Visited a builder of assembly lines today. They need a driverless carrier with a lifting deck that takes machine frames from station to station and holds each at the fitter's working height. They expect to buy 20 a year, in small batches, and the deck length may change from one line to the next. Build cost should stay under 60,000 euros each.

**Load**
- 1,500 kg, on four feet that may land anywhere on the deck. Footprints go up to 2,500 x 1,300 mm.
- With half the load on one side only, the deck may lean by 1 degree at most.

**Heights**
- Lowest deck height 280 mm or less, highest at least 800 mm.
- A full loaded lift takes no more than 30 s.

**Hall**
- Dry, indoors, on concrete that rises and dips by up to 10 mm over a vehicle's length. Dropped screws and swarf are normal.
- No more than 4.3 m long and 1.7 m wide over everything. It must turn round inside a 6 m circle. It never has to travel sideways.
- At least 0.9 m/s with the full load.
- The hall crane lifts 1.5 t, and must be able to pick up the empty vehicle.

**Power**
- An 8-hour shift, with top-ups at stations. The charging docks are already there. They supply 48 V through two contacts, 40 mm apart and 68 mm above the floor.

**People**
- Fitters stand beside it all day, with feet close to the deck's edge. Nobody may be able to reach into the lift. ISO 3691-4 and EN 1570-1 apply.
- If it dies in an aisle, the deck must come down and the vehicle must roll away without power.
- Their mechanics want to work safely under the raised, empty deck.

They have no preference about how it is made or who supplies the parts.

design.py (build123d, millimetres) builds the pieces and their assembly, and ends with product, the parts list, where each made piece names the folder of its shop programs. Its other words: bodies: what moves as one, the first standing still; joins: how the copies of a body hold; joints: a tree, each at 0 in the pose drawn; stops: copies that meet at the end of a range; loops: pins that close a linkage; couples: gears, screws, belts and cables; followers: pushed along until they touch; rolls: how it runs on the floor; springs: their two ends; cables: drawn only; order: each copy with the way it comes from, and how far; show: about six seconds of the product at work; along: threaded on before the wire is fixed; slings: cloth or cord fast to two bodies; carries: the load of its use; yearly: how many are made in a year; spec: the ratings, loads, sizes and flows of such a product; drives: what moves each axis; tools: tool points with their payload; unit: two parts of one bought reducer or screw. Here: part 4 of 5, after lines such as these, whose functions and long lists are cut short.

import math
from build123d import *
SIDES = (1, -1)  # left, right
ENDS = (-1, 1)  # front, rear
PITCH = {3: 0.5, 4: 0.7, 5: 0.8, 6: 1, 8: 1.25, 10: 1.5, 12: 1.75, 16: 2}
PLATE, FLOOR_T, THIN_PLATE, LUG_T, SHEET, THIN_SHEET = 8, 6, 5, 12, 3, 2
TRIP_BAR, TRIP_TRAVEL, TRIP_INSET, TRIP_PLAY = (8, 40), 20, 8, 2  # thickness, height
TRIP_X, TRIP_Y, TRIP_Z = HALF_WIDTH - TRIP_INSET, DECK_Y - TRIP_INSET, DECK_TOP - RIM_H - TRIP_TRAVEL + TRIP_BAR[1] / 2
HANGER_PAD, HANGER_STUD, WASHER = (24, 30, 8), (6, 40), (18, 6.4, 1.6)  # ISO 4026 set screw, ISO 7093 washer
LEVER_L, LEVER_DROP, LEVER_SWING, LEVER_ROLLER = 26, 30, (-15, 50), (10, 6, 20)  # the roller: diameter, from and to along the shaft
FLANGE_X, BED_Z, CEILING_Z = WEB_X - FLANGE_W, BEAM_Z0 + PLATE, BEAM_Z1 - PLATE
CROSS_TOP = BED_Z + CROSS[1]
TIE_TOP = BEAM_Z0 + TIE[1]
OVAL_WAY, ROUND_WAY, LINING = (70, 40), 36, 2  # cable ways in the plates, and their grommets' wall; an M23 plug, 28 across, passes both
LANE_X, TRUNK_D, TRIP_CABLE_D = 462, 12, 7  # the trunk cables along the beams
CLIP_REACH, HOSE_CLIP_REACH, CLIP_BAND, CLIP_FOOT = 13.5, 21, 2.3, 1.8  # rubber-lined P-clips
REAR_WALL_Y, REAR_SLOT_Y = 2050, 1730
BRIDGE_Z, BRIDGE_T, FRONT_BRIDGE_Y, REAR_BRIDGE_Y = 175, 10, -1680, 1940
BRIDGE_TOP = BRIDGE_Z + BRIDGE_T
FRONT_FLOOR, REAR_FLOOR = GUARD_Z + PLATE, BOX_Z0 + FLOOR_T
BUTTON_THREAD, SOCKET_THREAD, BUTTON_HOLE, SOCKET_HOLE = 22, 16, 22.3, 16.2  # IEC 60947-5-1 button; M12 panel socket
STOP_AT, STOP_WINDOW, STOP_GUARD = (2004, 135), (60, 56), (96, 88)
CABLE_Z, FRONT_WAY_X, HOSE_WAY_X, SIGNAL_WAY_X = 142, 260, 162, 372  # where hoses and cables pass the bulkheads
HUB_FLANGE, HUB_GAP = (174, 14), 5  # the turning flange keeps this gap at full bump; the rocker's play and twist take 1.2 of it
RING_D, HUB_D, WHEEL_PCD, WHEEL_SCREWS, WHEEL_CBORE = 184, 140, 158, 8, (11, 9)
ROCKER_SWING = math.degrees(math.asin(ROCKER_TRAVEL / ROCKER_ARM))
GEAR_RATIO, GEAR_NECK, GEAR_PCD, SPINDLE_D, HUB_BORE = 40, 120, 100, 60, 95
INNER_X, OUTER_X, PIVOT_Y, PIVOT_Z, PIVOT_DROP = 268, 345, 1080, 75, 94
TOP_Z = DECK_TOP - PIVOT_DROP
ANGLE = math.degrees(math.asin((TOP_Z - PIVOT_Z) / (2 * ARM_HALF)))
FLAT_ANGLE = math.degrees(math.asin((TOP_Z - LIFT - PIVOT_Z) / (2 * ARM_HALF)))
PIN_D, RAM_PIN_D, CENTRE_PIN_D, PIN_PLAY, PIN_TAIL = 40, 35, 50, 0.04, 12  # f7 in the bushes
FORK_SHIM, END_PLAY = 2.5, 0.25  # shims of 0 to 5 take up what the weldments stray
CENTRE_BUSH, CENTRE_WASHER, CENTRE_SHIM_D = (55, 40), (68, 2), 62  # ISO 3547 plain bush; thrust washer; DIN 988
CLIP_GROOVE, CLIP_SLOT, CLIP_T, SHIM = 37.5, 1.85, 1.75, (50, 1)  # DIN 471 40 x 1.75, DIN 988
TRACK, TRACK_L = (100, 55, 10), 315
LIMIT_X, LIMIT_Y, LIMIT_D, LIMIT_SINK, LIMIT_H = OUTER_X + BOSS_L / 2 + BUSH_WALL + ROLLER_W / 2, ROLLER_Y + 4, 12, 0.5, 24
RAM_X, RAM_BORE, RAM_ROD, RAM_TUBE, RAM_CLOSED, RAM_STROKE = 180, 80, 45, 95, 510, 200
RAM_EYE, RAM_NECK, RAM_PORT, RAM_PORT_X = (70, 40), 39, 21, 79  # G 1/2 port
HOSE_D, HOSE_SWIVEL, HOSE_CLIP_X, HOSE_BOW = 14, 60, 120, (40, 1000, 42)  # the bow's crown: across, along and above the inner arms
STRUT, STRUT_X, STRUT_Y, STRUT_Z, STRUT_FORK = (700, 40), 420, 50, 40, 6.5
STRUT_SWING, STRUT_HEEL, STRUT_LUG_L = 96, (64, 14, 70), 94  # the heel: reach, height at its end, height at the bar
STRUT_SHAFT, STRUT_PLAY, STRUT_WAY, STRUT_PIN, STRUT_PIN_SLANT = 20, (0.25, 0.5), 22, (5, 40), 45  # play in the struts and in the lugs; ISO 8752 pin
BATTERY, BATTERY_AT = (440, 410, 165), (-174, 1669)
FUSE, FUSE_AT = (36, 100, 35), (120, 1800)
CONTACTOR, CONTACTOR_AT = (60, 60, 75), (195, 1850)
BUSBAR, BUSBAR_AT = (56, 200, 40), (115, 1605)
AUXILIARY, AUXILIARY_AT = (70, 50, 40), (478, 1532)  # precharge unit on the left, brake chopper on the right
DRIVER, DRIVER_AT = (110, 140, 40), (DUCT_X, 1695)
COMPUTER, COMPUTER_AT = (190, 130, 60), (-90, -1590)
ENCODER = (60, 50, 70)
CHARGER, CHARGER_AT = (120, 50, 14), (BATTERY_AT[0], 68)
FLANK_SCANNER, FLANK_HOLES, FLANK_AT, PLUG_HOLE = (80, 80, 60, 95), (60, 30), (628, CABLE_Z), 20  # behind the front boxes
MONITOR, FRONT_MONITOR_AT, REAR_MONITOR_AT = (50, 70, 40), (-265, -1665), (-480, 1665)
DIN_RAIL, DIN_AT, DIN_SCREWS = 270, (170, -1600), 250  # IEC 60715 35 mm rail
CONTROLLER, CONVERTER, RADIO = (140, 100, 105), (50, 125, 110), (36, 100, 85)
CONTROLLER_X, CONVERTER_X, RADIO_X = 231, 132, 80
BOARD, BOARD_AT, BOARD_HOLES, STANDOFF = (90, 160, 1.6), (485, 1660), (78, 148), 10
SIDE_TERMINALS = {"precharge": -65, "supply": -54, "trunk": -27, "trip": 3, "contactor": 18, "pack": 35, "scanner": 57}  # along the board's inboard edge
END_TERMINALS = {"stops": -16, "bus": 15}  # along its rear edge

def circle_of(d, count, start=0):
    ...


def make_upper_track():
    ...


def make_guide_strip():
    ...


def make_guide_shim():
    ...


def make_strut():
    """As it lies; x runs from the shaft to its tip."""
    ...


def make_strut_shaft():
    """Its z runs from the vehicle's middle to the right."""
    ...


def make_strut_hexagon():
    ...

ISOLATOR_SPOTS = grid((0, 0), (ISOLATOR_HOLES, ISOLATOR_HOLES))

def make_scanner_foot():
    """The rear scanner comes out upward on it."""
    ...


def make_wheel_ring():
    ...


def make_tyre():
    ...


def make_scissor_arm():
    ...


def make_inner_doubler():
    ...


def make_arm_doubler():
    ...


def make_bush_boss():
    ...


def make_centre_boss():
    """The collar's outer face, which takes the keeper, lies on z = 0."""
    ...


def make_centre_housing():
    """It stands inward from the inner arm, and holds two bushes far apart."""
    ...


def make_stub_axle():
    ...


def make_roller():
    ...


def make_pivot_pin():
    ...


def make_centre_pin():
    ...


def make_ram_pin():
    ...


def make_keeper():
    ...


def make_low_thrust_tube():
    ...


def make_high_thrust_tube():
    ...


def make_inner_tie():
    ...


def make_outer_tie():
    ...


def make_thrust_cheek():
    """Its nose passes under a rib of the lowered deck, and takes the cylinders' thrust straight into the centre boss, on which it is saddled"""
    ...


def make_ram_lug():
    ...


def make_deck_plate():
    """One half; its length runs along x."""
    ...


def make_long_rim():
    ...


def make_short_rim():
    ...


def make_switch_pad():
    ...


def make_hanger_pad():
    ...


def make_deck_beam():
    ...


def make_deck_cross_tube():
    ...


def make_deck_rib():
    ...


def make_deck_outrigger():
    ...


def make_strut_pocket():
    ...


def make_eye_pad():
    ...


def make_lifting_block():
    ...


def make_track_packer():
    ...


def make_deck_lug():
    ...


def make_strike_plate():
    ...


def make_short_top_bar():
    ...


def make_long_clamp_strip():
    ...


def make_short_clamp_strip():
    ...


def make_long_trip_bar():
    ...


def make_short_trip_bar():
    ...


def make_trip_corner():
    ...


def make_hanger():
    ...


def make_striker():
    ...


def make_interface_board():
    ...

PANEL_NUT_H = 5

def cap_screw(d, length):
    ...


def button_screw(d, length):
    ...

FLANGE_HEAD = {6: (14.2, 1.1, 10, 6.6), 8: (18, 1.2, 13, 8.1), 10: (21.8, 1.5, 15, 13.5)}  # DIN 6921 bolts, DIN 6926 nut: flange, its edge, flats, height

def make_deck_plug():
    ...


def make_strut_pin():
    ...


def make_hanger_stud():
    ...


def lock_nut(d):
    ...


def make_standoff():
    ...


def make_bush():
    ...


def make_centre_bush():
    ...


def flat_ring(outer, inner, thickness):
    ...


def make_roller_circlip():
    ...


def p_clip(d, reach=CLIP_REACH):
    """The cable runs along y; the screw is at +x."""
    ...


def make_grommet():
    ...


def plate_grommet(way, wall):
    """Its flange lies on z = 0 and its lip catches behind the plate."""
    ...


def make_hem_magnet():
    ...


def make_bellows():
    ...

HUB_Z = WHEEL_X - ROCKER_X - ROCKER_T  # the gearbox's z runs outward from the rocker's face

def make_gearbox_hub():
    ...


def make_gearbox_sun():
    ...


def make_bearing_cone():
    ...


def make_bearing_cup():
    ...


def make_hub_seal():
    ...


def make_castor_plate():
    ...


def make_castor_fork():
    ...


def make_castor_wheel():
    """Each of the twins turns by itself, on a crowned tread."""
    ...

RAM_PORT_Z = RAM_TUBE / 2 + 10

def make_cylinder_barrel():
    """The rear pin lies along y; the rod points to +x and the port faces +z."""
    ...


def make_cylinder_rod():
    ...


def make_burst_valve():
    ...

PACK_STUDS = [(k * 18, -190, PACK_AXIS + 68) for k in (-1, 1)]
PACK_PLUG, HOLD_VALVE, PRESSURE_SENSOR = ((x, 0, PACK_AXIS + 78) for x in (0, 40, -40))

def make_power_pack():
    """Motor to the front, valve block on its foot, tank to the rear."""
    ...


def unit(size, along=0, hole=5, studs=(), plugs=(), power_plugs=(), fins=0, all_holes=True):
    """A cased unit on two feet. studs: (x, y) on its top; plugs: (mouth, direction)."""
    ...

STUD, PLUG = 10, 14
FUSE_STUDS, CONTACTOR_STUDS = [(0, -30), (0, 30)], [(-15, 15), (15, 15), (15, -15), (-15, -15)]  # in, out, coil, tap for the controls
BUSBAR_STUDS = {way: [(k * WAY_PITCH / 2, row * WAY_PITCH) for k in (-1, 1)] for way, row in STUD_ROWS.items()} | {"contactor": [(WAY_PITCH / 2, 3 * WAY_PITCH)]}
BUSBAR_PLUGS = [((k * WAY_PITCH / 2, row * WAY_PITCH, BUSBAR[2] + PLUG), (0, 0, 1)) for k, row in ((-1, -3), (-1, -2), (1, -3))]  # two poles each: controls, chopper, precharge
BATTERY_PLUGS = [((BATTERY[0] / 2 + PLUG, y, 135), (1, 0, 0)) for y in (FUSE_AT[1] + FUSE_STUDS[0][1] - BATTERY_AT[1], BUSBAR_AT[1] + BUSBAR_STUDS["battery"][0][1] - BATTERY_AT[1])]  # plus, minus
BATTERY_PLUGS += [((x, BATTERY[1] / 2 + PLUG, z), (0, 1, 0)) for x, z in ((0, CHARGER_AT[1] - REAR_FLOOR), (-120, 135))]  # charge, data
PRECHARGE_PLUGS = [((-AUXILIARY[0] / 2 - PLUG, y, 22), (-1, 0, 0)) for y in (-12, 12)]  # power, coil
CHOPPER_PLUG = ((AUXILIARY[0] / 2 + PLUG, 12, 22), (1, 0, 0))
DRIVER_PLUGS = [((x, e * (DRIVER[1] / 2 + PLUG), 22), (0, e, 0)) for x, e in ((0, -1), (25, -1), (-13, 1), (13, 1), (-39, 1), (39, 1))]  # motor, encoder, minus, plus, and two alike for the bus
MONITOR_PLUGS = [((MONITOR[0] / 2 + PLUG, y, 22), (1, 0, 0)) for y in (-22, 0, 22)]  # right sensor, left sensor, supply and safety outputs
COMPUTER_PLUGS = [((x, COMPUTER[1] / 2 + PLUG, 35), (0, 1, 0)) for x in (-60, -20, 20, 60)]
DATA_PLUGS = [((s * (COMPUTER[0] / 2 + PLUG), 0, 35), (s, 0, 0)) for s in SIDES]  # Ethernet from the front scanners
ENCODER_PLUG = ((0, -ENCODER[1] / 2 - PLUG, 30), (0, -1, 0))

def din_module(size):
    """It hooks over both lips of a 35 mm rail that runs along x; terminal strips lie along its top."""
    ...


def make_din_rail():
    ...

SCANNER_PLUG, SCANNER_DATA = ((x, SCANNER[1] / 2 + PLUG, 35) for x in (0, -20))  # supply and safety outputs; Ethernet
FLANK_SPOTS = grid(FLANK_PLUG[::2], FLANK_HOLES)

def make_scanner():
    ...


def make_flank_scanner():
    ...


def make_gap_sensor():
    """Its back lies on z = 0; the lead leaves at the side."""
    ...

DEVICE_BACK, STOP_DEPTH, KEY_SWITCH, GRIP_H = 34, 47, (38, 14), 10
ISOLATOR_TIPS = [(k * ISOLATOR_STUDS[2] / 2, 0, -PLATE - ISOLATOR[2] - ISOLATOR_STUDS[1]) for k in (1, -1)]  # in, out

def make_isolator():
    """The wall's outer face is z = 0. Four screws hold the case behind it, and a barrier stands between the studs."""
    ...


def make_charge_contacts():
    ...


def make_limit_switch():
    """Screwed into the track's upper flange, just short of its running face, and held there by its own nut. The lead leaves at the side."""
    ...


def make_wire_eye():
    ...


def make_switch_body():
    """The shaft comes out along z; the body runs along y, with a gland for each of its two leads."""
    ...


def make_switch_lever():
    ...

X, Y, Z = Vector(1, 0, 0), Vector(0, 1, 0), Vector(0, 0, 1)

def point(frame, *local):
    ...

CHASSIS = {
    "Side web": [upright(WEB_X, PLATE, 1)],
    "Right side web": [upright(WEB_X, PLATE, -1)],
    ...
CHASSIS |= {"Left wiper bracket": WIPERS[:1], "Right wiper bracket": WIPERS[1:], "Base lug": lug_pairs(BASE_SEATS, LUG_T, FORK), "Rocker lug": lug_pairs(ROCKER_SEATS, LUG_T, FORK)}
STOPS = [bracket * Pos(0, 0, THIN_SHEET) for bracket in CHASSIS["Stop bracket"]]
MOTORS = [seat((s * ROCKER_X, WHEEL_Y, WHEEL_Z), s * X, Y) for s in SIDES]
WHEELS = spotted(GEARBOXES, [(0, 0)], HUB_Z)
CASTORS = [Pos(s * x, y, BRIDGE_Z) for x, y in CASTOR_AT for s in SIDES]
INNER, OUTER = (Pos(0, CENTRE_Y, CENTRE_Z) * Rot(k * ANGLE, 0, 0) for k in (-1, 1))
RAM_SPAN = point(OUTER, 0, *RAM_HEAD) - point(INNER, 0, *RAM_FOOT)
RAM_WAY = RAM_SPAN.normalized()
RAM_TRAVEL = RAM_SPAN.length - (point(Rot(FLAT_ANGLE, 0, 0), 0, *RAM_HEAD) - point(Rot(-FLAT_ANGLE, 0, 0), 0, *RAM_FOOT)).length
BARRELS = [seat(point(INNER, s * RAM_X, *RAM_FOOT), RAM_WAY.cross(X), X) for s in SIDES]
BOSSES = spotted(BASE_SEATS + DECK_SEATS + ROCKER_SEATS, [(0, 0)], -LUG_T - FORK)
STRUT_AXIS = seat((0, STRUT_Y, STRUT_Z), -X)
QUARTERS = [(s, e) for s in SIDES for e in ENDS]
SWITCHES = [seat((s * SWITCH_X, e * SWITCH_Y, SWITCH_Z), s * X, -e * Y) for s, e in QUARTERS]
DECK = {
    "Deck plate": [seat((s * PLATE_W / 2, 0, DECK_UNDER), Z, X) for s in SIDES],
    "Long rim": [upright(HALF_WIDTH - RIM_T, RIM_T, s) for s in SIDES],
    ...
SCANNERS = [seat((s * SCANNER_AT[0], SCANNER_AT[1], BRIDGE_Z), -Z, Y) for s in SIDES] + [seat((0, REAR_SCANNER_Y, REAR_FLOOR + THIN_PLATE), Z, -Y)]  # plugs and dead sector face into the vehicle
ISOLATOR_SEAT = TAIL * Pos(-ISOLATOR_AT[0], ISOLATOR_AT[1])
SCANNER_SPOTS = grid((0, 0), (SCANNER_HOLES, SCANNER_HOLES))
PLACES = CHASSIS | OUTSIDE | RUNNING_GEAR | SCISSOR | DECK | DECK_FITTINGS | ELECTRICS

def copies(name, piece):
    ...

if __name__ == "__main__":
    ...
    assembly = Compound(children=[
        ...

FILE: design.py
        *copies("Gearbox hub", make_gearbox_hub()),  # Gearbox hub
        *copies("Gearbox sun", make_gearbox_sun()),  # Gearbox sun
        *copies("Bearing cone", make_bearing_cone()),  # Bearing cone
        *copies("Bearing cup", make_bearing_cup()),  # Bearing cup
        *copies("Hub seal", make_hub_seal()),  # Hub seal
        *copies("Gearbox screw", cap_screw(10, 35)),  # Gearbox screw
        *copies("Wheel ring", make_wheel_ring()),  # Wheel ring
        *copies("Tyre", make_tyre()),  # Tyre
        *copies("Wheel screw", cap_screw(6, 70)),  # Wheel screw
        *copies("Castor plate", make_castor_plate()),  # Castor plate
        *copies("Castor fork", make_castor_fork()),  # Castor fork
        *copies("Castor wheel", make_castor_wheel()),  # Castor wheel
        *copies("Castor screw", cap_screw(10, 35)),  # Castor screw
        *copies("Castor nut", lock_nut(10)),  # Castor nut
        *copies("Scissor arm", make_scissor_arm()),  # Scissor arm
        *copies("Inner doubler", make_inner_doubler()),  # Inner doubler
        *copies("Arm doubler", make_arm_doubler()),  # Arm doubler
        *copies("Bush boss", make_bush_boss()),  # Bush boss
        *copies("Centre boss", make_centre_boss()),  # Centre boss
        *copies("Centre housing", make_centre_housing()),  # Centre housing
        *copies("Stub axle", make_stub_axle()),  # Stub axle
        *copies("Low thrust tube", make_low_thrust_tube()),  # Low thrust tube
        *copies("High thrust tube", make_high_thrust_tube()),  # High thrust tube
        *copies("Inner tie", make_inner_tie()),  # Inner tie
        *copies("Outer tie", make_outer_tie()),  # Outer tie
        *copies("Thrust cheek", make_thrust_cheek()),  # Thrust cheek
        *copies("Ram lug", make_ram_lug()),  # Ram lug
        *copies("Bush", make_bush()),  # Bush
        *copies("Centre bush", make_centre_bush()),  # Centre bush
        *copies("Centre washer", flat_ring(CENTRE_WASHER[0], CENTRE_PIN_D, CENTRE_WASHER[1])),  # Centre washer
        *copies("Centre shim", flat_ring(CENTRE_SHIM_D, CENTRE_PIN_D, FORK_SHIM)),  # Centre shim
        *copies("Fork shim", flat_ring(SHIM[0], PIN_D, FORK_SHIM)),  # Fork shim
        *copies("Roller", make_roller()),  # Roller
        *copies("Roller shim", flat_ring(SHIM[0], PIN_D, SHIM[1])),  # Roller shim
        *copies("Roller circlip", make_roller_circlip()),  # Roller circlip
        *copies("Pivot pin", make_pivot_pin()),  # Pivot pin
        *copies("Centre pin", make_centre_pin()),  # Centre pin
        *copies("Ram pin", make_ram_pin()),  # Ram pin
        *copies("Keeper", make_keeper()),  # Keeper
        *copies("Keeper screw", cap_screw(8, 16)),  # Keeper screw
        *copies("Cylinder barrel", make_cylinder_barrel()),  # Cylinder barrel
        *copies("Cylinder rod", make_cylinder_rod()),  # Cylinder rod
        *copies("Burst valve", make_burst_valve()),  # Burst valve
        *copies("Limit switch", make_limit_switch()),  # Limit switch
        *copies("Strut", make_strut()),  # Strut
        *copies("Strut shaft", make_strut_shaft()),  # Strut shaft
        *copies("Strut hexagon", make_strut_hexagon()),  # Strut hexagon
        *copies("Strut pin", make_strut_pin()),  # Strut pin
        *copies("Guide shim", make_guide_shim()),  # Guide shim
        *copies("Guide strip", make_guide_strip()),  # Guide strip
        *copies("Guide screw", button_screw(5, 12)),  # Guide screw
        *copies("Deck plate", make_deck_plate()),  # Deck plate
        *copies("Long rim", make_long_rim()),  # Long rim
        *copies("Short rim", make_short_rim()),  # Short rim
        *copies("Deck beam", make_deck_beam()),  # Deck beam
        *copies("Deck cross tube", make_deck_cross_tube()),  # Deck cross tube
        *copies("Deck rib", make_deck_rib()),  # Deck rib
        *copies("Track packer", make_track_packer()),  # Track packer
        *copies("Upper track", make_upper_track()),  # Upper track
        *copies("Deck lug", make_deck_lug()),  # Deck lug
        *copies("Deck outrigger", make_deck_outrigger()),  # Deck outrigger
        *copies("Strut pocket", make_strut_pocket()),  # Strut pocket
        *copies("Switch pad", make_switch_pad()),  # Switch pad
        *copies("Hanger pad", make_hanger_pad()),  # Hanger pad
        *copies("Eye pad", make_eye_pad()),  # Eye pad
        *copies("Lifting block", make_lifting_block()),  # Lifting block
        *copies("Deck plug", make_deck_plug()),  # Deck plug
        *copies("Strike plate", make_strike_plate()),  # Strike plate
        *copies("Short top bar", make_short_top_bar()),  # Short top bar
        *copies("Long trip bar", make_long_trip_bar()),  # Long trip bar
        *copies("Short trip bar", make_short_trip_bar()),  # Short trip bar
        *copies("Trip corner", make_trip_corner()),  # Trip corner
        *copies("Hanger", make_hanger()),  # Hanger
        *copies("Hanger screw", button_screw(4, 10)),  # Hanger screw
        *copies("Hanger stud", make_hanger_stud()),  # Hanger stud
        *copies("Hanger washer", flat_ring(*WASHER)),  # Hanger washer
        *copies("Hanger nut", lock_nut(6)),  # Hanger nut
        *copies("Striker", make_striker()),  # Striker
        *copies("Striker screw", button_screw(4, 10)),  # Striker screw
        *copies("Switch body", make_switch_body()),  # Switch body
        *copies("Switch lever", make_switch_lever()),  # Switch lever
        *copies("Switch screw", cap_screw(4, 20)),  # Switch screw
        *copies("Wire eye", make_wire_eye()),  # Wire eye
        *copies("Grommet", make_grommet()),  # Grommet
        *copies("Bellows", make_bellows()),  # Bellows
        *copies("Hem magnet", make_hem_magnet()),  # Hem magnet
        *copies("Long clamp strip", make_long_clamp_strip()),  # Long clamp strip
        *copies("Short clamp strip", make_short_clamp_strip()),  # Short clamp strip
        *copies("Top strip screw", button_screw(5, 10)),  # Top strip screw

        *copies("Battery", unit(BATTERY, 0, 6, plugs=BATTERY_PLUGS)),  # Battery
        *copies("Power pack", make_power_pack()),  # Power pack
        *copies("Floor screw", cap_screw(6, 10)),  # Floor screw
        *copies("Main fuse", unit(FUSE, 1, studs=FUSE_STUDS)),  # Main fuse
        *copies("Contactor", unit(CONTACTOR, 1, studs=CONTACTOR_STUDS, all_holes=False)),  # Contactor
        *copies("Distribution block", unit(BUSBAR, 1, studs=sum(BUSBAR_STUDS.values(), []), plugs=BUSBAR_PLUGS, all_holes=False)),  # Distribution block
        *copies("Precharge unit", unit(AUXILIARY, 1, plugs=PRECHARGE_PLUGS)),  # Precharge unit
        *copies("Brake chopper", unit(AUXILIARY, 1, plugs=[CHOPPER_PLUG], fins=7)),  # Brake chopper
        *copies("Isolator", make_isolator()),  # Isolator
        *copies("Isolator screw", button_screw(5, 16)),  # Isolator screw
        *copies("Charge contacts", make_charge_contacts()),  # Charge contacts
        *copies("Servo driver", unit(DRIVER, plugs=DRIVER_PLUGS[1:], power_plugs=DRIVER_PLUGS[:1], fins=9)),  # Servo driver
        *copies("Interface board", make_interface_board()),  # Interface board
        *copies("Standoff", make_standoff()),  # Standoff
        *copies("Board screw", button_screw(3, 6)),  # Board screw
        *copies("Computer", unit(COMPUTER, plugs=COMPUTER_PLUGS + DATA_PLUGS, fins=15)),  # Computer
        *copies("DIN rail", make_din_rail()),  # DIN rail
        *copies("Safety controller", din_module(CONTROLLER)),  # Safety controller
        *copies("Converter", din_module(CONVERTER)),  # Converter
        *copies("Radio", din_module(RADIO)),  # Radio
        *copies("Height encoder", unit(ENCODER, studs=[(0, 0)], plugs=[ENCODER_PLUG])),  # Height encoder
        *copies("Scanner", make_scanner()),  # Scanner
        *copies("Scanner screw", button_screw(5, 20)),  # Scanner screw
        *copies("Flank scanner", make_flank_scanner()),  # Flank scanner
        *copies("Flank screw", button_screw(5, 16)),  # Flank screw
        *copies("Gap sensor", make_gap_sensor()),  # Gap sensor
        *copies("Sensor screw", button_screw(4, 16)),  # Sensor screw
        *copies("Gap monitor", unit(MONITOR, 1, plugs=MONITOR_PLUGS)),  # Gap monitor
        *copies("Scanner foot", make_scanner_foot()),  # Scanner foot
        *copies("Rear scanner screw", button_screw(5, 16)),  # Rear scanner screw
        *copies("Unit screw", button_screw(5, 10)),  # Unit screw
        *copies("Rail screw", button_screw(5, 8)),  # Rail screw
        *copies("Oval grommet", plate_grommet(OVAL_WAY, PLATE)),  # Oval grommet
        *copies("Round grommet", plate_grommet(ROUND_WAY, PLATE)),  # Round grommet
        *copies("Bridge grommet", plate_grommet(OVAL_WAY, BRIDGE_T)),  # Bridge grommet
        *copies("Trunk clip", p_clip(TRUNK_D)),  # Trunk clip
        *copies("Arm clip", p_clip(TRIP_CABLE_D)),  # Arm clip
        *copies("Hose clip", p_clip(HOSE_D, HOSE_CLIP_REACH)),  # Hose clip
        *copies("Clip screw", button_screw(5, 8)),  # Clip screw
    ])


# ---------------------------------------------------------------- the product

def the(name, *numbers):
    """The copies of a piece: all, or those with these numbers."""
    return [f"{name}-{n}" for n in numbers or range(1, len(PLACES[name]) + 1)]


def share(name, k, of=2):
    """The k-th of so many equal shares of a piece's copies."""
    each = len(PLACES[name]) // of
    return the(name)[k * each:(k + 1) * each]


def listed(copies_or_name):
    return the(copies_or_name) if isinstance(copies_or_name, str) else copies_or_name


def join(kind, many, *others):
    """Each of many to its own one of the others, side for side."""
    many = listed(many)
    return [[copy, few[k * len(few) // len(many)], kind] for few in map(listed, others) for k, copy in enumerate(many)]


def weld(many, *others):
    return join("weld", many, *others)


def weld_all(first, *others):
    return [[a, b, "weld"] for a in listed(first) for other in others for b in listed(other)]


def xyz(vector):
    return [round(v, 3) + 0 for v in vector]


def made(material, finish, *names):
    return {name: {"folder": name.lower().replace(" ", "_"), "material": material, "finish": finish} for name in names}


def standard(size, *names, **words):
    return {name: {"bought": size, **words} for name in names}


def bought(what, material, finish, grams, threads=(), **words):
    return {"bought": what, "material": material, "finish": finish, "grams": grams, **({"threads": list(threads)} if threads else {}), **words}


def thread(d, spots, z0, z1, male=False, pitch=None):
    return [{"male": male, "d": d, "pitch": pitch or PITCH[d], "from": xyz((x, y, z0)), "to": xyz((x, y, z1))} for x, y in spots]


S355, S235, ALLOY = "structural steel S355", "mild steel S235", "alloy steel 42CrMo4"
SLATE, RED, DECK_GREY, PALE, ZINC, BLACK = "#272d3a paint", "#ee231c paint", "#5f6578 paint", "#e4e4e6 paint", "zinc steel", "black plastic"
MOTOR = "brushless servo motor 48 V 1 kW, 3.2 Nm to 3000 rpm, 9.6 Nm peak, 4000 rpm at most, 80 mm flange, with spring-applied 24 V brake and a safety encoder with a second sin/cos output"
GEARBOX = "planetary hub gearbox 40:1, 350 Nm peak, 12 kN wheel load, on two taper roller bearings, with a towing disconnect in its cap"
CASTOR = "twin-wheel swivel castor 125 mm, trail 75, crowned polyurethane wheels on ball bearings, 10 kN, plate 135 x 110"
CYLINDER = "single-acting hydraulic cylinder 80/45 x 200, 510 closed, 35 mm bushed eyes, rod side vented, 250 bar"
STOP_BUTTON = "latching emergency stop button 24 V 2 A, M22, 30 mm head, two positive-opening contacts"
TRIP_SWITCH = "safety position switch 24 V 3 A, two positive-opening slow-break contacts, settable 26 mm roller lever with 70 degrees of travel"
AXIS = [(0, 0)]
PORT_PITCH = 1.814  # G 1/2
PANEL_THREAD, SOCKET_THREADS = (thread(d, AXIS, 0, -13, True, 1.5) for d in (BUTTON_THREAD, SOCKET_THREAD))

# Screws without a lock nut are set with medium thread-locker, the draw rods with a strong one.
PIECES = {
    **made(S355, SLATE, *CHASSIS),
    **made(S355, SLATE, "Rocker", "Corner block", "Right corner block", "Stop guard", "Wiper backing", "Spring seat", "Spring cup"),
    **made(S355, SLATE, "Scissor arm", "Inner doubler", "Arm doubler", "Bush boss", "Centre boss", "Centre housing", "Stub axle", "Low thrust tube", "High thrust tube", "Inner tie", "Outer tie", "Thrust cheek", "Ram lug"),
    **made(S355, DECK_GREY, *DECK, "Toe plate"),
    **made(S235, DECK_GREY, "Deck plate", "Front lid", "Rear lid"),
    **made(S235, SLATE, "Signal duct", "Power duct", "Stop bracket", "Left wiper bracket", "Right wiper bracket", "Housing plate", "Duct flange"),
    **made(S235, RED, "Long rim", "Short rim", "Fascia", "Cross rim", "Side rim", "Wheel cover", "Wheel hood"),
    **made(S355, "#8a8c90 paint", "Rest pad"),
    **made(S355, "yellow paint", "Strut"),
    **made(S355, ZINC, "Strut shaft", "Strut hexagon"),
    **made("acetal (POM)", "white plastic", "Guide strip"),
    **made(S355, ZINC, "Keeper", "Scanner foot"),
    **made(S355, "blackened steel", "Wheel ring"),
    **made(S235, "black paint", "Long clamp strip", "Short clamp strip"),
    **made(S235, ZINC, "Striker", "Hanger", "Trip corner", "Guide shim"),
    **made("aluminium 6063-T6", PALE, "Long trip bar", "Short trip bar"),
    **made(ALLOY, "steel", "Pivot pin", "Centre pin", "Ram pin"),  # from quenched and tempered bar
    **made("steel C45", "blackened steel", "Roller"),
    **made("stainless steel 303", "stainless steel", "Hub ring"),
    **made("spring steel", "black paint", "Rocker spring"),
    **made("TPU", "#b4501e plastic", "Tyre"),
    **made("rubber NR", "#e6d7ae rubber", "Wiper blade"),
    **made("PETG", "#ee231c plastic", "Bezel"),
    **made("FR4", "green", "Interface board"),
    **standard("ISO7380 M3x6", "Board screw"), **standard("ISO7380 M4x10", "Hanger screw", "Striker screw"), **standard("ISO4026 M6x40", "Hanger stud"), **standard("ISO7040 M6", "Hanger nut"),
    **standard("ISO7380 M5x8", "Rail screw", "Clip screw"), **standard("ISO7380 M5x10", "Unit screw", "Top strip screw"), **standard("ISO7380 M5x12", "Guide screw"), **standard("ISO7380 M4x16", "Sensor screw"),
    **standard("ISO7380 M5x16", "Rear scanner screw", "Flank screw", "Guard screw", "Isolator screw", finish=ZINC), **standard("ISO7380 M5x20", "Scanner screw"), **standard("TAPPING 3.5x13", "Bezel screw"),
    **standard("ISO7380 M6x10", "Duct screw", finish=ZINC), **standard("ISO7380 M6x12", "Housing screw", finish=ZINC), **standard("ISO7380 M6x30", "Block screw", finish=ZINC),
    **standard("ISO4762 M4x20", "Switch screw"), **standard("ISO4762 M6x10", "Floor screw"), **standard("ISO4762 M6x16", "Motor screw"), **standard("ISO4762 M6x70", "Wheel screw"),
    **standard("ISO4762 M8x16", "Keeper screw"), **standard("ISO4762 M8x20", "Seat screw"), **standard("ROD M10x140", "Draw rod"), **standard("ISO4026 M16x25", "Deck plug", finish=DECK_GREY),
    **standard("ISO4762 M10x35", "Gearbox screw", "Castor screw"), **standard("ISO7040 M10", "Castor nut"),
    "Lid screw": {"bought": "ISO10642 M5x12", "finish": DECK_GREY},
    "Hanger washer": bought("large or penny washer ISO7093 M6, 18 x 1.6, zinc steel", "mild steel", ZINC, 2.8),
    "Cover screw": bought("hex flange bolt M8 x 12, class 8.8, zinc plated, DIN 6921", "steel", ZINC, 14.3, thread(8, AXIS, -2.5, -12, True)),
    "Wiper screw": bought("hex flange bolt M6 x 12, class 8.8, zinc plated, DIN 6921", "steel", ZINC, 7.5, thread(6, AXIS, -2, -12, True)),
    "Draw nut": bought("flanged nylon-insert lock nut M10, class 8, zinc plated, DIN 6926", "steel", ZINC, 14, thread(10, AXIS, 0, FLANGE_HEAD[10][3])),
    "Strut pin": bought("slotted spring pin ISO 8752 5 x 40, heavy duty, 17.54 kN", "spring steel", "oiled spring steel", 3.7),
    "Standoff": bought("brass board pillar M3 x 10, stud 6", "brass", "brass", 2, thread(3, AXIS, 0, -6, True) + thread(3, AXIS, STANDOFF, STANDOFF - 7)),
    "Bush": bought("flanged composite bush 40 x 44 x 26, flange 53", "steel", "bronze", 62),
    "Centre bush": bought("plain composite bush 50 x 55 x 40, ISO 3547", "steel", "bronze", 124),
    "Centre washer": bought("composite thrust washer 50 x 68 x 2", "steel", "bronze", 26),
    "Centre shim": bought("pack of shim rings 50 x 62, 2.5 thick, steel, DIN 988", "steel", "steel", 21),
    "Fork shim": bought("pack of shim rings 40 x 50, 2.5 thick, steel, DIN 988", "steel", "steel", 14),
    "Roller shim": bought("shim ring 40 x 50 x 1, steel, DIN 988", "steel", "steel", 6),
    "Roller circlip": bought("shaft circlip DIN 471 40 x 1.75, groove 37.5 x 1.85", "spring steel", "blackened steel", 6),
    "Panel nut": bought("panel ring nut M22 x 1.5, 27 across flats", "brass", "nickel", 10, thread(BUTTON_THREAD, AXIS, 0, PANEL_NUT_H, pitch=1.5)),
    "Socket nut": bought("panel ring nut M16 x 1.5, 19 across flats", "brass", "nickel", 5, thread(SOCKET_THREAD, AXIS, 0, PANEL_NUT_H, pitch=1.5)),
    "Trunk clip": bought("cushioned cable P-clip for 12 mm, M5", "steel", ZINC, 7),
    "Arm clip": bought("cushioned cable P-clip for 7 mm, M5", "steel", ZINC, 5),
    "Hose clip": bought("cushioned hose P-clip for 14 mm, M5", "steel", ZINC, 9),
    "Buffer": bought("polyurethane stop buffer 30 x 20, 90 Shore A, stud M8 x 8", "TPU", "black rubber", 28, thread(8, AXIS, 0, -PLATE, True)),
    "Grommet": bought("open rubber grommet for a 16 mm hole, 8 bore, panels of 3 to 4", "rubber", "black rubber", 1.5),
    "Oval grommet": bought("open rubber grommet for a 70 x 40 oval hole, plate 8", "rubber", "black rubber", 10),
    "Bridge grommet": bought("open rubber grommet for a 70 x 40 oval hole, plate 10", "rubber", "black rubber", 11),
    "Round grommet": bought("open rubber grommet for a 36 mm hole, 32 bore, plate 8", "rubber", "black rubber", 5),
    "Wire eye": bought("eye bolt M5 x 6, stainless", "stainless steel", "stainless steel", 5, thread(5, AXIS, 0, -6, True)),
    "Bellows": bought("lift table bellows skirt 1156 x 2800, 12 folds, flame-retardant coated fabric 0.5 with PVC stays 20 x 1, closed 24.5, with four buckle straps that hold it up for service", "fabric", "#161616 fabric", 7000, flexible=True),
    "Hem magnet": bought("magnet strip 25 x 1.5, flexible, self-adhesive, 7.8 m", "ferrite magnet", BLACK, 1050, flexible=True),
    "Motor stator": bought(MOTOR, "aluminium", "black paint", 2300),
    "Motor brake": bought(MOTOR, "steel", "black paint", 650),
    "Motor encoder": bought(MOTOR, "aluminium", BLACK, 250),
    "Motor rotor": bought(MOTOR, "steel", "steel", 1050),
    "Gearbox spindle": bought(GEARBOX, "steel", "steel", 3900, thread(10, circle_of(GEAR_PCD, 4), 0, 20)),
    "Gearbox hub": bought(GEARBOX, "steel", "steel", 6200, thread(6, circle_of(WHEEL_PCD, WHEEL_SCREWS), HUB_Z, HUB_Z - HUB_FLANGE[1])),
    "Gearbox sun": bought(GEARBOX, "steel", "steel", 520),
    "Bearing cone": bought(GEARBOX, "steel", "steel", 400),
    "Bearing cup": bought(GEARBOX, "steel", "steel", 200),
    "Hub seal": bought(GEARBOX, "rubber NBR", "black rubber", 30),
    "Castor plate": bought(CASTOR, "steel", ZINC, 2000),
    "Castor fork": bought(CASTOR, "steel", ZINC, 2700),
    "Castor wheel": bought(CASTOR, "steel", "#303030 plastic", 1700),
    "Cylinder barrel": bought(CYLINDER, "steel", "black paint", 10500, thread(RAM_PORT, [(RAM_PORT_X, 0)], RAM_PORT_Z, RAM_PORT_Z - 12, pitch=PORT_PITCH)),
    "Cylinder rod": bought(CYLINDER, "steel", "chrome", 7300),
    "Burst valve": bought("hose burst valve G1/2 in a swivel elbow, 350 bar", "steel", ZINC, 180, thread(RAM_PORT, AXIS, 0, -11, True, PORT_PITCH)),
    "Power pack": bought("hydraulic power pack 48 V 2 kW, 5.2 l/min, relief 160 bar (tight to 145), 3 l tank, with start relay, check valve, CAN pressure transducer, flow control, and two 24 V normally closed lowering valves in series with hand overrides that spring shut when let go",
                         "steel", "black paint", 19000),
    "Battery": bought("lithium iron phosphate battery 48 V 100 Ah with protection board, thermistors, CAN port and a fused charge port that is dead off the charger", "steel", "#2a4a7a paint", 45000),
    "Main fuse": bought("fuse 100 A 80 V in a covered holder", "plastic", BLACK, 180),
    "Contactor": bought("safety contactor 48 V 150 A, 24 V coil, with mirror contact", "plastic", BLACK, 550),
    "Distribution block": bought("covered distribution block 48 V 150 A with a minus bar, fused ways on M8 studs and three keyed two-pole sockets", "plastic", "grey plastic", 620),
    "Precharge unit": bought("precharge relay 48 V with a 10 ohm resistor, 24 V coil", "aluminium", "aluminium", 200),
    "Brake chopper": bought("brake chopper 48 V, threshold 58 V, with a resistor for 2 kJ a stop", "aluminium", "aluminium", 320),
    "Isolator": bought("battery isolator switch 48 V 200 A, lockable, two M10 studs, four M5 inserts for mounting behind a panel", "plastic", "red plastic", 380, thread(5, ISOLATOR_SPOTS, -PLATE, -PLATE - 12)),
    "Charge contacts": bought("charging contact block 48 V 60 A, two poles", "plastic", BLACK, 260),
    "Servo driver": bought("servo driver 48 V, 25 A rated, 75 A peak, with two-channel safe torque off, CAN, and a brake output with a supply input of its own", "aluminium", "aluminium", 750),
    "Computer": bought("fanless navigation computer 24 V 30 W with a gyro and Ethernet ports", "aluminium", "aluminium", 1500),
    "DIN rail": bought("top-hat rail 35 x 7.5 x 270, IEC 60715", "steel", ZINC, 90),
    "Safety controller": bought("safety controller 24 V 12 W, PL e, with two-channel inputs, pulse-tested 2 A outputs, a safe speed module for two sin/cos encoders and CAN, clips on a DIN rail", "plastic", "yellow plastic", 850),
    "Converter": bought("DC converter 48 V to 24 V 10 A, clips on a DIN rail", "aluminium", "aluminium", 750),
    "Radio": bought("wireless LAN client 24 V 6 W with two antenna sockets, clips on a DIN rail", "plastic", "grey plastic", 300),
    "Antenna": bought("wireless LAN puck antenna 2.4 and 5 GHz, M16 panel mount", "plastic", BLACK, 45, SOCKET_THREADS),
    "Height encoder": bought("draw-wire encoder 1000 mm, 24 V, CAN", "aluminium", "aluminium", 420),
    "Scanner": bought("safety laser scanner 24 V 7 W, 275 degrees, with two OSSD outputs and Ethernet", "aluminium", BLACK, 1150, thread(5, SCANNER_SPOTS, 0, 12)),
    "Flank scanner": bought("compact safety laser scanner 24 V 6 W, 270 degrees, 5 m, with two OSSD outputs", "aluminium", BLACK, 800,
                            [{"male": False, "d": 5, "pitch": PITCH[5], "from": [x, FLANK_SCANNER[1] / 2, z], "to": [x, FLANK_SCANNER[1] / 2 - 12, z]} for x, z in FLANK_SPOTS]),
    "Limit switch": bought("inductive proximity switch M12, 24 V, 4 mm range", "brass", "nickel", 25, thread(LIMIT_D, AXIS, 0, LIMIT_SINK - TRACK[2], True, 1)),
    "Gap sensor": bought("safety ultrasonic transducer, 10 to 2000 mm, beam 34 by 10 degrees, with lead and plug", "plastic", BLACK, 25),
    "Gap monitor": bought("evaluation unit for two safety ultrasonic transducers 24 V 4 W, PL d, with taught surroundings and two OSSD outputs", "aluminium", "aluminium", 220),
    "Warning spot": bought("LED warning spot 24 V 5 W, 22 mm panel mount", "plastic", "white plastic", 90, PANEL_THREAD),
    "Key switch": bought("key-operated selector switch 24 V 2 A, off, run and a sprung reset, 22 mm panel mount", "plastic", "white plastic", 60, PANEL_THREAD),
    "Service socket": bought("panel socket M12, 8 poles, 24 V 2 A", "brass", BLACK, 30, SOCKET_THREADS),
    "Stop body": bought(STOP_BUTTON, "plastic", BLACK, 45, PANEL_THREAD),
    "Stop head": bought(STOP_BUTTON, "plastic", "red plastic", 12),
    "Switch body": bought(TRIP_SWITCH, "zinc", BLACK, 110),
    "Switch lever": bought(TRIP_SWITCH, "steel", ZINC, 18),
}

SIDE_NAMES, CORNERS = ("left", "right"), ("front left", "front right", "rear left", "rear right")
ROLLERS = ("upper left roller", "upper right roller", "lower left roller", "lower right roller")


def pinned(*numbers):
    """The keepers and their screws at these pins."""
    return the("Keeper", *numbers) + the("Keeper screw", *[2 * n - k for n in numbers for k in (1, 0)])


def every(*names):
    return [copy for name in names for copy in the(name)]


INNER_WELDMENT = the("Scissor arm", 1, 2) + the("Bush boss", 1, 2) + the("Stub axle", 1, 2) + every("Inner doubler", "Centre housing", "Low thrust tube", "Inner tie") + share("Ram lug", 0)
OUTER_WELDMENT = the("Scissor arm", 3, 4) + the("Bush boss", 3, 4) + the("Stub axle", 3, 4) + every("Arm doubler", "Centre boss", "High thrust tube", "Thrust cheek", "Outer tie") + share("Ram lug", 1)
BODIES = {
    "frame": the("Side web"),
    "inner frame": INNER_WELDMENT + share("Bush", 0, 4) + every("Centre bush", "Arm clip") + share("Roller shim", 0) + share("Roller circlip", 0) + share("Ram pin", 0) + pinned(9, 10) + the("Clip screw", 1, 2, 3),
    "outer frame": OUTER_WELDMENT + share("Bush", 1, 4) + every("Centre pin", "Centre washer", "Centre shim") + share("Roller shim", 1) + share("Roller circlip", 1) + share("Ram pin", 1) + pinned(7, 8, 11, 12),
    "deck": (every(*DECK, "Hanger stud", "Hanger washer", "Hanger nut", "Switch body", "Switch screw", "Wire eye", "Grommet", "Long clamp strip", "Short clamp strip", "Top strip screw")
             + the("Deck plug") + share("Guide shim", 1) + share("Guide strip", 1) + share("Guide screw", 1) + the("Pivot pin", 3, 4) + share("Fork shim", 1, 3) + pinned(3, 4)),
    "struts": every("Strut", "Strut shaft", "Strut hexagon", "Strut pin"),
    "trip frame": every("Long trip bar", "Short trip bar", "Trip corner", "Hanger", "Hanger screw", "Striker", "Striker screw"),
}
for k, side in enumerate(SIDE_NAMES):
    of = lambda *names: [copy for name in names for copy in share(name, k)]
    BODIES |= {
        f"{side} rocker": of("Rocker", "Motor stator", "Motor brake", "Motor encoder", "Motor screw", "Gearbox spindle", "Bearing cone", "Gearbox screw", "Spring seat", "Draw rod", "Draw nut") + the("Bush boss", 5 + k) + share("Bush", 4 + k, 8),
        f"{side} wheel": of("Tyre", "Wheel ring", "Wheel screw", "Gearbox hub", "Bearing cup", "Hub seal"),
        f"{side} rotor": of("Motor rotor", "Gearbox sun"),
        f"{side} barrel": of("Cylinder barrel", "Burst valve"),
        f"{side} rod": of("Cylinder rod"),
        f"{side} stop": of("Stop head"),
    }
for n, (corner, roller) in enumerate(zip(CORNERS, ROLLERS), 1):
    BODIES |= {f"{corner} fork": the("Castor fork", n), roller: the("Roller", n) + the("Bush", 12 + n), f"trip lever {n}": the("Switch lever", n)}
TWINS = [f"{corner} castor {n}" for corner in CORNERS for n in (1, 2)]
BODIES |= {twin: [copy] for twin, copy in zip(TWINS, the("Castor wheel"))}

OUTER_PADS, INNER_PADS = the("Rest pad")[:2], the("Rest pad")[2:]
WEBS, FRONT_SIDES = every("Side web", "Right side web"), every("Front side wall", "Right front wall")
JOINS = (
    # the chassis
    weld(WEBS, "Top flange", "Bottom flange", "Outrigger", "Signal duct", "Power duct", "Pad shelf", "Front bulkhead", "Rear bulkhead", the("Left wiper bracket") + the("Right wiper bracket"))
    + weld_all("Cross member", WEBS, "Bottom flange") + weld_all("Bottom flange", "Front tie", "Rear tie", share("Sill", 1)) + weld_all("Top flange", share("Sill", 0))
    + weld(share("Sill", 1), the("Front bulkhead") + the("Rear bulkhead")) + weld("Outrigger", "Bottom flange", "Lower track") + weld("Lower track", the("Cross member", 1))
    + weld("Base lug", the("Cross member", 2)) + weld("Rocker lug", "Top flange", "Bottom flange") + weld("Strut lug", "Rear tie") + weld(WEBS, "Wheel cheek", "Rear wheel cheek")
    + weld(OUTER_PADS, "Pad shelf") + weld(INNER_PADS, "Cross member") + weld("Lifting boss", every("Front bridge", "Rear bridge"))
    + weld(FRONT_SIDES, "Front bulkhead", "Front bridge", "Guard plate") + weld("Front inner wall", "Front bulkhead", "Front bridge", "Guard plate", "Front wall")
    + weld("Front bridge", "Front bulkhead") + weld("Guard plate", "Front bulkhead", "Front wall")
    + weld("Rear side wall", "Rear bulkhead", "Rear wall", "Rear bridge", "Box floor", "Front skid", "Rear skid", "Stop bracket") + weld("Rear inner wall", "Rear bulkhead", "Rear wall", "Rear bridge", "Rear floor", "Box floor")
    + weld_all("Rear bulkhead", "Rear bridge", "Box floor", "Rear floor") + weld("Rear floor", "Rear wall")
    + weld_all(share("Lid rail", 0), FRONT_SIDES) + weld_all(share("Lid rail", 1), "Rear side wall") + weld("Lid rail", the("Front wall") + the("Front bulkhead") + the("Rear bulkhead") + the("Rear wall"))
    + join("snap", share("Oval grommet", 0), WEBS) + join("snap", share("Oval grommet", 1), the("Front bulkhead") + the("Rear bulkhead")) + join("snap", "Round grommet", "Rear bulkhead")
    + join("snap", "Bridge grommet", the("Front bridge") + the("Rear bridge"))
    # hoods and covers
    + weld_all("Fascia", "Front lid", "Toe plate", the("Cross rim", 1)) + weld("Front lid", the("Cross rim", 1)) + weld_all("Rear lid", "Side rim", the("Cross rim", 2, 3)) + weld_all("Side rim", the("Cross rim", 2, 3))
    + weld("Wheel hood", "Wheel cover") + join("glue", "Hub ring", "Wheel cover")
    # running gear
    + weld("Rocker", the("Bush boss", 5, 6), "Spring seat") + join("glue", "Draw rod", "Spring seat") + join("overmould", "Tyre", "Wheel ring")
    # scissor
    + weld(the("Scissor arm", 1, 2), the("Bush boss", 1, 2), "Centre housing", "Low thrust tube", "Inner tie") + weld(the("Scissor arm", 3, 4), the("Bush boss", 3, 4), "Centre boss", "Thrust cheek", "Outer tie")
    + weld("Stub axle", "Scissor arm") + weld(every("Inner doubler", "Arm doubler"), "Scissor arm") + weld("Thrust cheek", "High thrust tube", "Centre boss") + weld("Ram lug", the("Low thrust tube") + the("High thrust tube"))
    + join("press", "Bush", [boss for boss in the("Bush boss") for _ in ENDS] + the("Roller")) + join("press", "Centre bush", "Centre housing") + join("snap", "Roller circlip", "Stub axle")
    + weld("Strut hexagon", "Strut shaft") + join("press", "Strut pin", "Strut", "Strut shaft")
    # deck
    + weld(the("Deck plate", 1), the("Deck plate", 2)) + weld_all("Deck plate", "Short rim", "Deck cross tube", "Deck rib", "Short top bar")
    + weld("Deck plate", "Long rim", "Deck beam", "Track packer", "Strike plate") + weld("Deck lug", "Deck plate") + weld("Deck outrigger", "Deck plate", "Deck beam") + weld("Lifting block", "Deck plate", "Deck beam")
    + join("snap", "Grommet", the("Track packer", 1) + the("Deck beam", 1))
    + weld_all("Long rim", "Short rim") + weld_all("Deck beam", "Deck cross tube", "Deck rib", "Short top bar") + weld("Track packer", the("Deck cross tube", 1), the("Deck rib", 1), "Upper track") + weld("Deck lug", the("Deck cross tube", 2))
    + weld(the("Deck lug", 2, 4), "Deck beam") + weld("Strut pocket", "Deck beam") + weld("Switch pad", "Deck plate") + weld("Hanger pad", "Deck plate") + weld("Eye pad", the("Deck rib", 2))
    + join("glue", "Hem magnet", "Bellows") + join("magnet", the("Top flange") + share("Sill", 0), "Hem magnet")
    + [[f"{name}-1", "DIN rail-1", "snap"] for name in ("Safety controller", "Converter", "Radio")]
)


def joint(name, kind, on, moves, at, axis, travel=None, **words):
    return {"name": name, "type": kind, "on": on, "moves": moves, "at": xyz(at), "axis": xyz(axis), **({"range": xyz(travel)} if travel else {}), **words}


def stop(name, at, first, second):
    return {"joint": name, "at": round(at, 3), "between": [first, second]}


FOLD = ANGLE - FLAT_ANGLE
JOINTS = [
    joint("base pivot", "hinge", "frame", "inner frame", (0, PIVOT_Y, PIVOT_Z), X, (0, FOLD)),
    joint("centre pivot", "hinge", "inner frame", "outer frame", INNER.position, X, (-2 * FOLD, 0)),
    joint("deck pivot", "hinge", "outer frame", "deck", (0, PIVOT_Y, TOP_Z), X, (0, FOLD)),
    joint("trip", "slide", "deck", "trip frame", (0, 0, TRIP_Z), Z, (0, TRIP_TRAVEL), holds_by="load"),  # whatever the deck comes down on lifts it, and it falls back on the hanger washers
    joint("struts", "hinge", "frame", "struts", STRUT_AXIS.position, -X, (0, STRUT_SWING)),
]
LOOPS = [
    {"between": ["frame", ROLLERS[2]], "type": "slot", "at": xyz(PLACES["Roller"][2].position), "axis": xyz(X), "along": xyz(Y)},
    {"between": ["deck", ROLLERS[0]], "type": "slot", "at": xyz(PLACES["Roller"][0].position), "axis": xyz(X), "along": xyz(Y)},
]
LIFTS = ("lift", "right lift")
STOPS_AT = [stop("lift", 0, "Cylinder rod-1", "Cylinder barrel-1"), stop("lift", -RAM_TRAVEL, "Deck beam-1", "Rest pad-3"), stop("trip", 0, "Hanger-1", "Hanger washer-1"), stop("trip", TRIP_TRAVEL, "Hanger-1", "Hanger pad-1")]
STOPS_AT += [stop("struts", 0, "Strut-1", "Front tie-1"), stop("struts", STRUT_SWING, "Strut-1", "Rear tie-1")]
for n, (s, side) in enumerate(zip(SIDES, SIDE_NAMES), 1):
    axle, foot = WHEELS[n - 1].position, BARRELS[n - 1].position
    JOINTS += [
        joint(f"{side} rocker", "hinge", "frame", f"{side} rocker", BOSSES[3 + n].position, X, (-ROCKER_SWING, ROCKER_SWING)),
        joint(f"{side} wheel", "hinge", f"{side} rocker", f"{side} wheel", axle, X),
        joint(f"{side} rotor", "hinge", f"{side} rocker", f"{side} rotor", MOTORS[n - 1].position, X),
        joint(f"{side} cylinder", "hinge", "inner frame", f"{side} barrel", foot, X),
        joint(LIFTS[n - 1], "slide", f"{side} barrel", f"{side} rod", foot + RAM_WAY * RAM_CLOSED, RAM_WAY, (-RAM_TRAVEL, 0)),
        joint(f"{side} stop", "slide", "frame", f"{side} stop", STOPS[n - 1].position, -s * X, (0, 5), holds_by=[f"Stop head-{n}", f"Stop body-{n}"]),
    ]
    LOOPS.append({"between": ["outer frame", f"{side} rod"], "at": xyz(foot + RAM_SPAN), "axis": xyz(X)})
    STOPS_AT += [stop(f"{side} rocker", ROCKER_SWING, f"Rocker-{n}", f"Buffer-{2 * n - 1}"), stop(f"{side} rocker", -ROCKER_SWING, f"Rocker-{n}", f"Buffer-{2 * n}")]
for k, (corner, roller) in enumerate(zip(CORNERS, ROLLERS)):
    JOINTS += [
        joint(f"{corner} swivel", "hinge", "frame", f"{corner} fork", CASTORS[k].position, Z),
        *[joint(TWINS[n], "hinge", f"{corner} fork", TWINS[n], PLACES["Castor wheel"][n].position, X) for n in (2 * k, 2 * k + 1)],
        joint(roller, "hinge", ("inner frame", "outer frame")[k // 2], roller, PLACES["Roller"][k].position, X),
        joint(f"trip lever {k + 1}", "hinge", "deck", f"trip lever {k + 1}", SWITCHES[k].position, QUARTERS[k][1] * X, LEVER_SWING),
    ]


def lay(body, radius, *corners):
    """Points of a cable along straights that arcs join."""
    points = [Vector(c) for c in corners]
    ways = [(b - a).normalized() for a, b in zip(points, points[1:])]
    marks = [(points[0], ways[0])]
    for corner, a, b in zip(points[1:], ways, ways[1:]):
        reach = radius * math.tan(math.radians(a.get_angle(b)) / 2)
        marks += [(corner - a * reach, a), (corner + b * reach, b)]
    marks.append((points[-1], ways[-1]))
    return [[body, xyz(p), xyz(way)] for k, (p, way) in enumerate(marks) if k == 0 or (p - marks[k - 1][0]).length > 0.5]


def cable(d, *corners, finish="black rubber", before=(), then=(), body="frame"):
    return {"d": d, "finish": finish, "through": [*before, *lay(body, 3.3 * d, *corners), *then]}


def plug(name, k, socket):
    """The mouth of a unit's socket."""
    return point(PLACES[name][k], *socket[0])


def stud(name, size, spot):
    return point(PLACES[name][0], *spot, size[2] + STUD)


def at_height(p, z):
    return Vector(p.X, p.Y, z)


def at_station(p, y):
    return Vector(p.X, y, p.Z)


def jumper(d, start, end, z, *between, **words):
    """From one upright terminal over to another."""
    return cable(d, start, at_height(start, z), *[(x, y, z) for x, y in between], at_height(end, z), end, **words)


def trunk(s, x=LANE_X):
    """Forward along a side beam: over the cross members and the strut shaft, under the motor."""
    high, low, under, over = CROSS_TOP + CLIP_BAND + TRUNK_D / 2, TIE_TOP + CLIP_BAND + TRUNK_D / 2, BED_Z + TRUNK_D / 2, STRUT_Z + STRUT_SHAFT - 1
    hop = [(STRUT_Y + 49, low), (STRUT_Y + 19, over), (STRUT_Y - 19, over), (STRUT_Y - 60, low)]
    return [(s * x, y, z) for y, z in ((1290, high), (1150, high), (1030, under), (380, under), (300, low), *hop, (-880, low), (-1010, high), (LANE_X - x - 1290, high))]


def front_lane(x, way_x):
    """From the bottom flange over outrigger and cross member to the front bulkhead, beside the trunk."""
    bend = LANE_X - abs(x) - 1285
    return [(x, -940, BED_Z + 4), (x, -1035, CROSS_TOP + 4), (x, bend, CROSS_TOP + 4), (way_x, bend - 92, WINDOW_Z)]


# The harness. Leads that are not in a clip or duct are tied to adhesive mounts, and those to the front hood have a plug and slack; both are left out
LOFT_Z, UPPER_LOFT_Z, TOP_LOFT_Z = 206, 224, 239  # three layers of cables under the lids
BOARD_TOP = BRIDGE_TOP + STANDOFF + BOARD[2]
TERMINAL = {name: Vector(BOARD_AT[0] - BOARD[0] / 2, BOARD_AT[1] + y, BOARD_TOP + 4) for name, y in SIDE_TERMINALS.items()}
TERMINAL |= {name: Vector(BOARD_AT[0] + x, BOARD_AT[1] + BOARD[1] / 2, BOARD_TOP + 4) for name, x in END_TERMINALS.items()}
PLUS, MINUS, CHARGE, DATA = (plug("Battery", 0, socket) for socket in BATTERY_PLUGS)
FUSE_IN, FUSE_OUT = (stud("Main fuse", FUSE, spot) for spot in FUSE_STUDS)
MAIN_IN, MAIN_OUT, COIL, TAP = (stud("Contactor", CONTACTOR, spot) for spot in CONTACTOR_STUDS)
WAYS = {way: [stud("Distribution block", BUSBAR, spot) for spot in spots] for way, spots in BUSBAR_STUDS.items()}

(BAR_MINUS, BAR_TAP), (BAR_PLUS,), (FROM_PUMP, TO_PUMP) = WAYS["battery"], WAYS["contactor"], WAYS["pump"]
TO_TRUNK, TO_CHOPPER, TO_PRECHARGE = (plug("Distribution block", 0, socket) for socket in BUSBAR_PLUGS)
FRONT_MONITOR, REAR_MONITOR = ([plug("Gap monitor", k, socket) for socket in MONITOR_PLUGS] for k in (0, 1))
REAR_SCANNER = point(SCANNERS[2], *SCANNER_PLUG)
MOTOR_CABLE_D, CORE_D = 14, 8  # screened 4 x 4 mm2 with a brake pair; one core of 10 mm2
PRECHARGE, PRECHARGE_COIL = (plug("Precharge unit", 0, socket) for socket in PRECHARGE_PLUGS)
CHOPPER = plug("Brake chopper", 0, CHOPPER_PLUG)
PACK = PLACES["Power pack"][0]
ISOLATOR_IN, ISOLATOR_OUT = (point(ISOLATOR_SEAT, *tip) for tip in ISOLATOR_TIPS)
LEDGE_Z, LEDGE_Y = FRONT_FLOOR + CONTROLLER[2] - 15, DIN_AT[1] - CONTROLLER[1] / 2 + 10
CONTROLLER_BACK, WINDOW_Z = DIN_AT[1] + CONTROLLER[1] / 2 - 20, CABLE_Z - 2
RED_CORE, ORANGE, GREY = "red rubber", "orange rubber", "grey rubber"


def ledge(k):
    """The k-th terminal along the safety controller's front edge."""
    return Vector(CONTROLLER_X + CONTROLLER[0] / 2 - 14 - 16 * k, LEDGE_Y, LEDGE_Z)


# Supply rails
#   48 V battery, 100 Ah, 100 A fuse, 200 A isolator, all on 16 mm2: feeds the contactor, and ahead of it the 48 V control way (10 A) and the precharge unit.
#   48 V switched, 150 A contactor: servo drivers (25 A rated, 75 A peak) and pump motor (45 A at the relief valve), each on two cores of 10 mm2, and the brake chopper.
#   24 V, 10 A, converter on the power trunk: safety controller, computer, radio, scanners, sensors and, by a lead of 4 x 0.75 mm2, the interface board.
# Each wheel motor and its brake hang on their driver by the motor cable (4 mm2 a phase, 9 W a metre at 25 A), its encoder by the encoder cable.
# The bus cable brings CAN, both channels of safe torque off, and each brake's 24 V. A brake lifts only while its own output of the safety controller and its driver are both on.
# Each encoder's second output goes by the speed cable to the safety controller, which chooses the protective fields by speed and direction and watches the stopping ramp.
# The interface board switches nothing: each coil, each brake and each channel of safe torque off has a pulse-tested output of the safety controller and a core of the 24-core signal trunk.
# The trunk brings back both channels of the stop buttons and of the trip switches, the OSSD pairs of rear scanner and rear gap monitor, and the contactor's mirror contact; the lift's pressure comes by CAN.
# Front and flank scanners, front gap monitor, limit switch, height encoder, key switch and warning spot are wired to the controller. The computer navigates by the front scanners' Ethernet and its gyro.
# A scanner or gap sensor: the drives brake into the battery, then lose torque and the brakes' supply, at once if the ramp is missed, and the lift stops. A stop button: the same,
#   and the contactor drops; only the key's reset starts it again, through the precharge unit, and only if the mirror contact has shown it open.
# A trip switch shuts both lowering valves, and the deck can still rise. Each valve is proved in turn against the height encoder.
# The pump stops at 110 % of the pressure taught with 1500 kg at the height it has reached: 138 bar when flat.
CABLES = [
    cable(9, PLUS, at_height(FUSE_IN, PLUS.Z), FUSE_IN, finish=RED_CORE),
    cable(9, FUSE_OUT, at_height(FUSE_OUT, 120), (ISOLATOR_IN.X, 1885, 120), at_station(ISOLATOR_IN, 1935), ISOLATOR_IN, finish=RED_CORE),
    cable(9, ISOLATOR_OUT, at_station(ISOLATOR_OUT, 1930), (MAIN_IN.X, 1930, 160), at_height(MAIN_IN, 160), MAIN_IN, finish=RED_CORE),
    jumper(9, MAIN_OUT, BAR_PLUS, 180, finish=RED_CORE),
    jumper(5, TAP, BAR_TAP, 195, finish=RED_CORE),
    cable(9, MINUS, at_height(BAR_MINUS, MINUS.Z), BAR_MINUS),
    jumper(8, TO_PUMP, point(PACK, *PACK_STUDS[0]), LOFT_Z + 4, finish=RED_CORE),
    jumper(8, FROM_PUMP, point(PACK, *PACK_STUDS[1]), UPPER_LOFT_Z + 4),
    cable(12, CHARGE, (CHARGER_AT[0], REAR_WALL_Y - PLATE - 6, CHARGER_AT[1])),
    cable(TRUNK_D, TO_TRUNK, at_height(TO_TRUNK, CABLE_Z), (TO_TRUNK.X, 1380, CABLE_Z), (-LANE_X, 1380, CABLE_Z), *trunk(-1), (-FRONT_WAY_X, -1390, CABLE_Z), (-FRONT_WAY_X, -1505, CABLE_Z), (CONVERTER_X, -1505, CABLE_Z + 2),
          (CONVERTER_X, DIN_AT[1] + CONVERTER[1] / 2 - 20, CABLE_Z + 2), finish=ORANGE),
    cable(TRUNK_D, TERMINAL["trunk"], TERMINAL["trunk"] - X * 45, (395, 1490, CABLE_Z), (395, 1380, CABLE_Z), *trunk(1), (240, -1390, WINDOW_Z), (240, CONTROLLER_BACK, WINDOW_Z), finish=GREY),
    cable(6, TO_PRECHARGE, at_height(TO_PRECHARGE, 190), at_height(PRECHARGE - X * 200, 190), PRECHARGE - X * 80, PRECHARGE, finish=RED_CORE),
    cable(4, TERMINAL["precharge"], TERMINAL["precharge"] - X * 28, PRECHARGE_COIL - X * 17, PRECHARGE_COIL),
    cable(7, TO_CHOPPER, at_height(TO_CHOPPER, CHOPPER.Z), CHOPPER + X * 80, CHOPPER, finish=ORANGE),
    cable(5, TERMINAL["contactor"], TERMINAL["contactor"] - X * 60, at_height(at_station(COIL, 1700), LOFT_Z), at_height(COIL, LOFT_Z), COIL),
    cable(6, TERMINAL["pack"], TERMINAL["pack"] - X * 60, at_height(point(PACK, *PACK_PLUG), UPPER_LOFT_Z), point(PACK, *PACK_PLUG)),
    *[jumper(4, point(PACK, *PACK_PLUG) + X * math.copysign(12, end[0]), point(PACK, *end), LOFT_Z) for end in (HOLD_VALVE, PRESSURE_SENSOR)],
    cable(6, TERMINAL["scanner"] + Y * 4, TERMINAL["scanner"] + Y * 4 - X * 32, (408, 1893, LOFT_Z - 6), (0, 1893, LOFT_Z - 6), at_station(REAR_SCANNER, 1893), REAR_SCANNER),
    cable(5, TERMINAL["scanner"] - Y * 4, TERMINAL["scanner"] - Y * 4 - X * 30, (370, 1700, TOP_LOFT_Z), (-330, 1700, TOP_LOFT_Z), REAR_MONITOR[2] + X * 45, REAR_MONITOR[2]),
    cable(5, TERMINAL["stops"] + X * 5, at_station(TERMINAL["stops"] + X * 5, STOP_AT[0] - 20), (620, STOP_AT[0], LOFT_Z), (620, *STOP_AT), point(STOPS[0], 0, 0, -STOP_DEPTH)),
    cable(5, TERMINAL["stops"] - X * 5, at_station(TERMINAL["stops"] - X * 5, STOP_AT[0]), (-620, STOP_AT[0], LOFT_Z), (-620, *STOP_AT), point(STOPS[1], 0, 0, -STOP_DEPTH)),
]
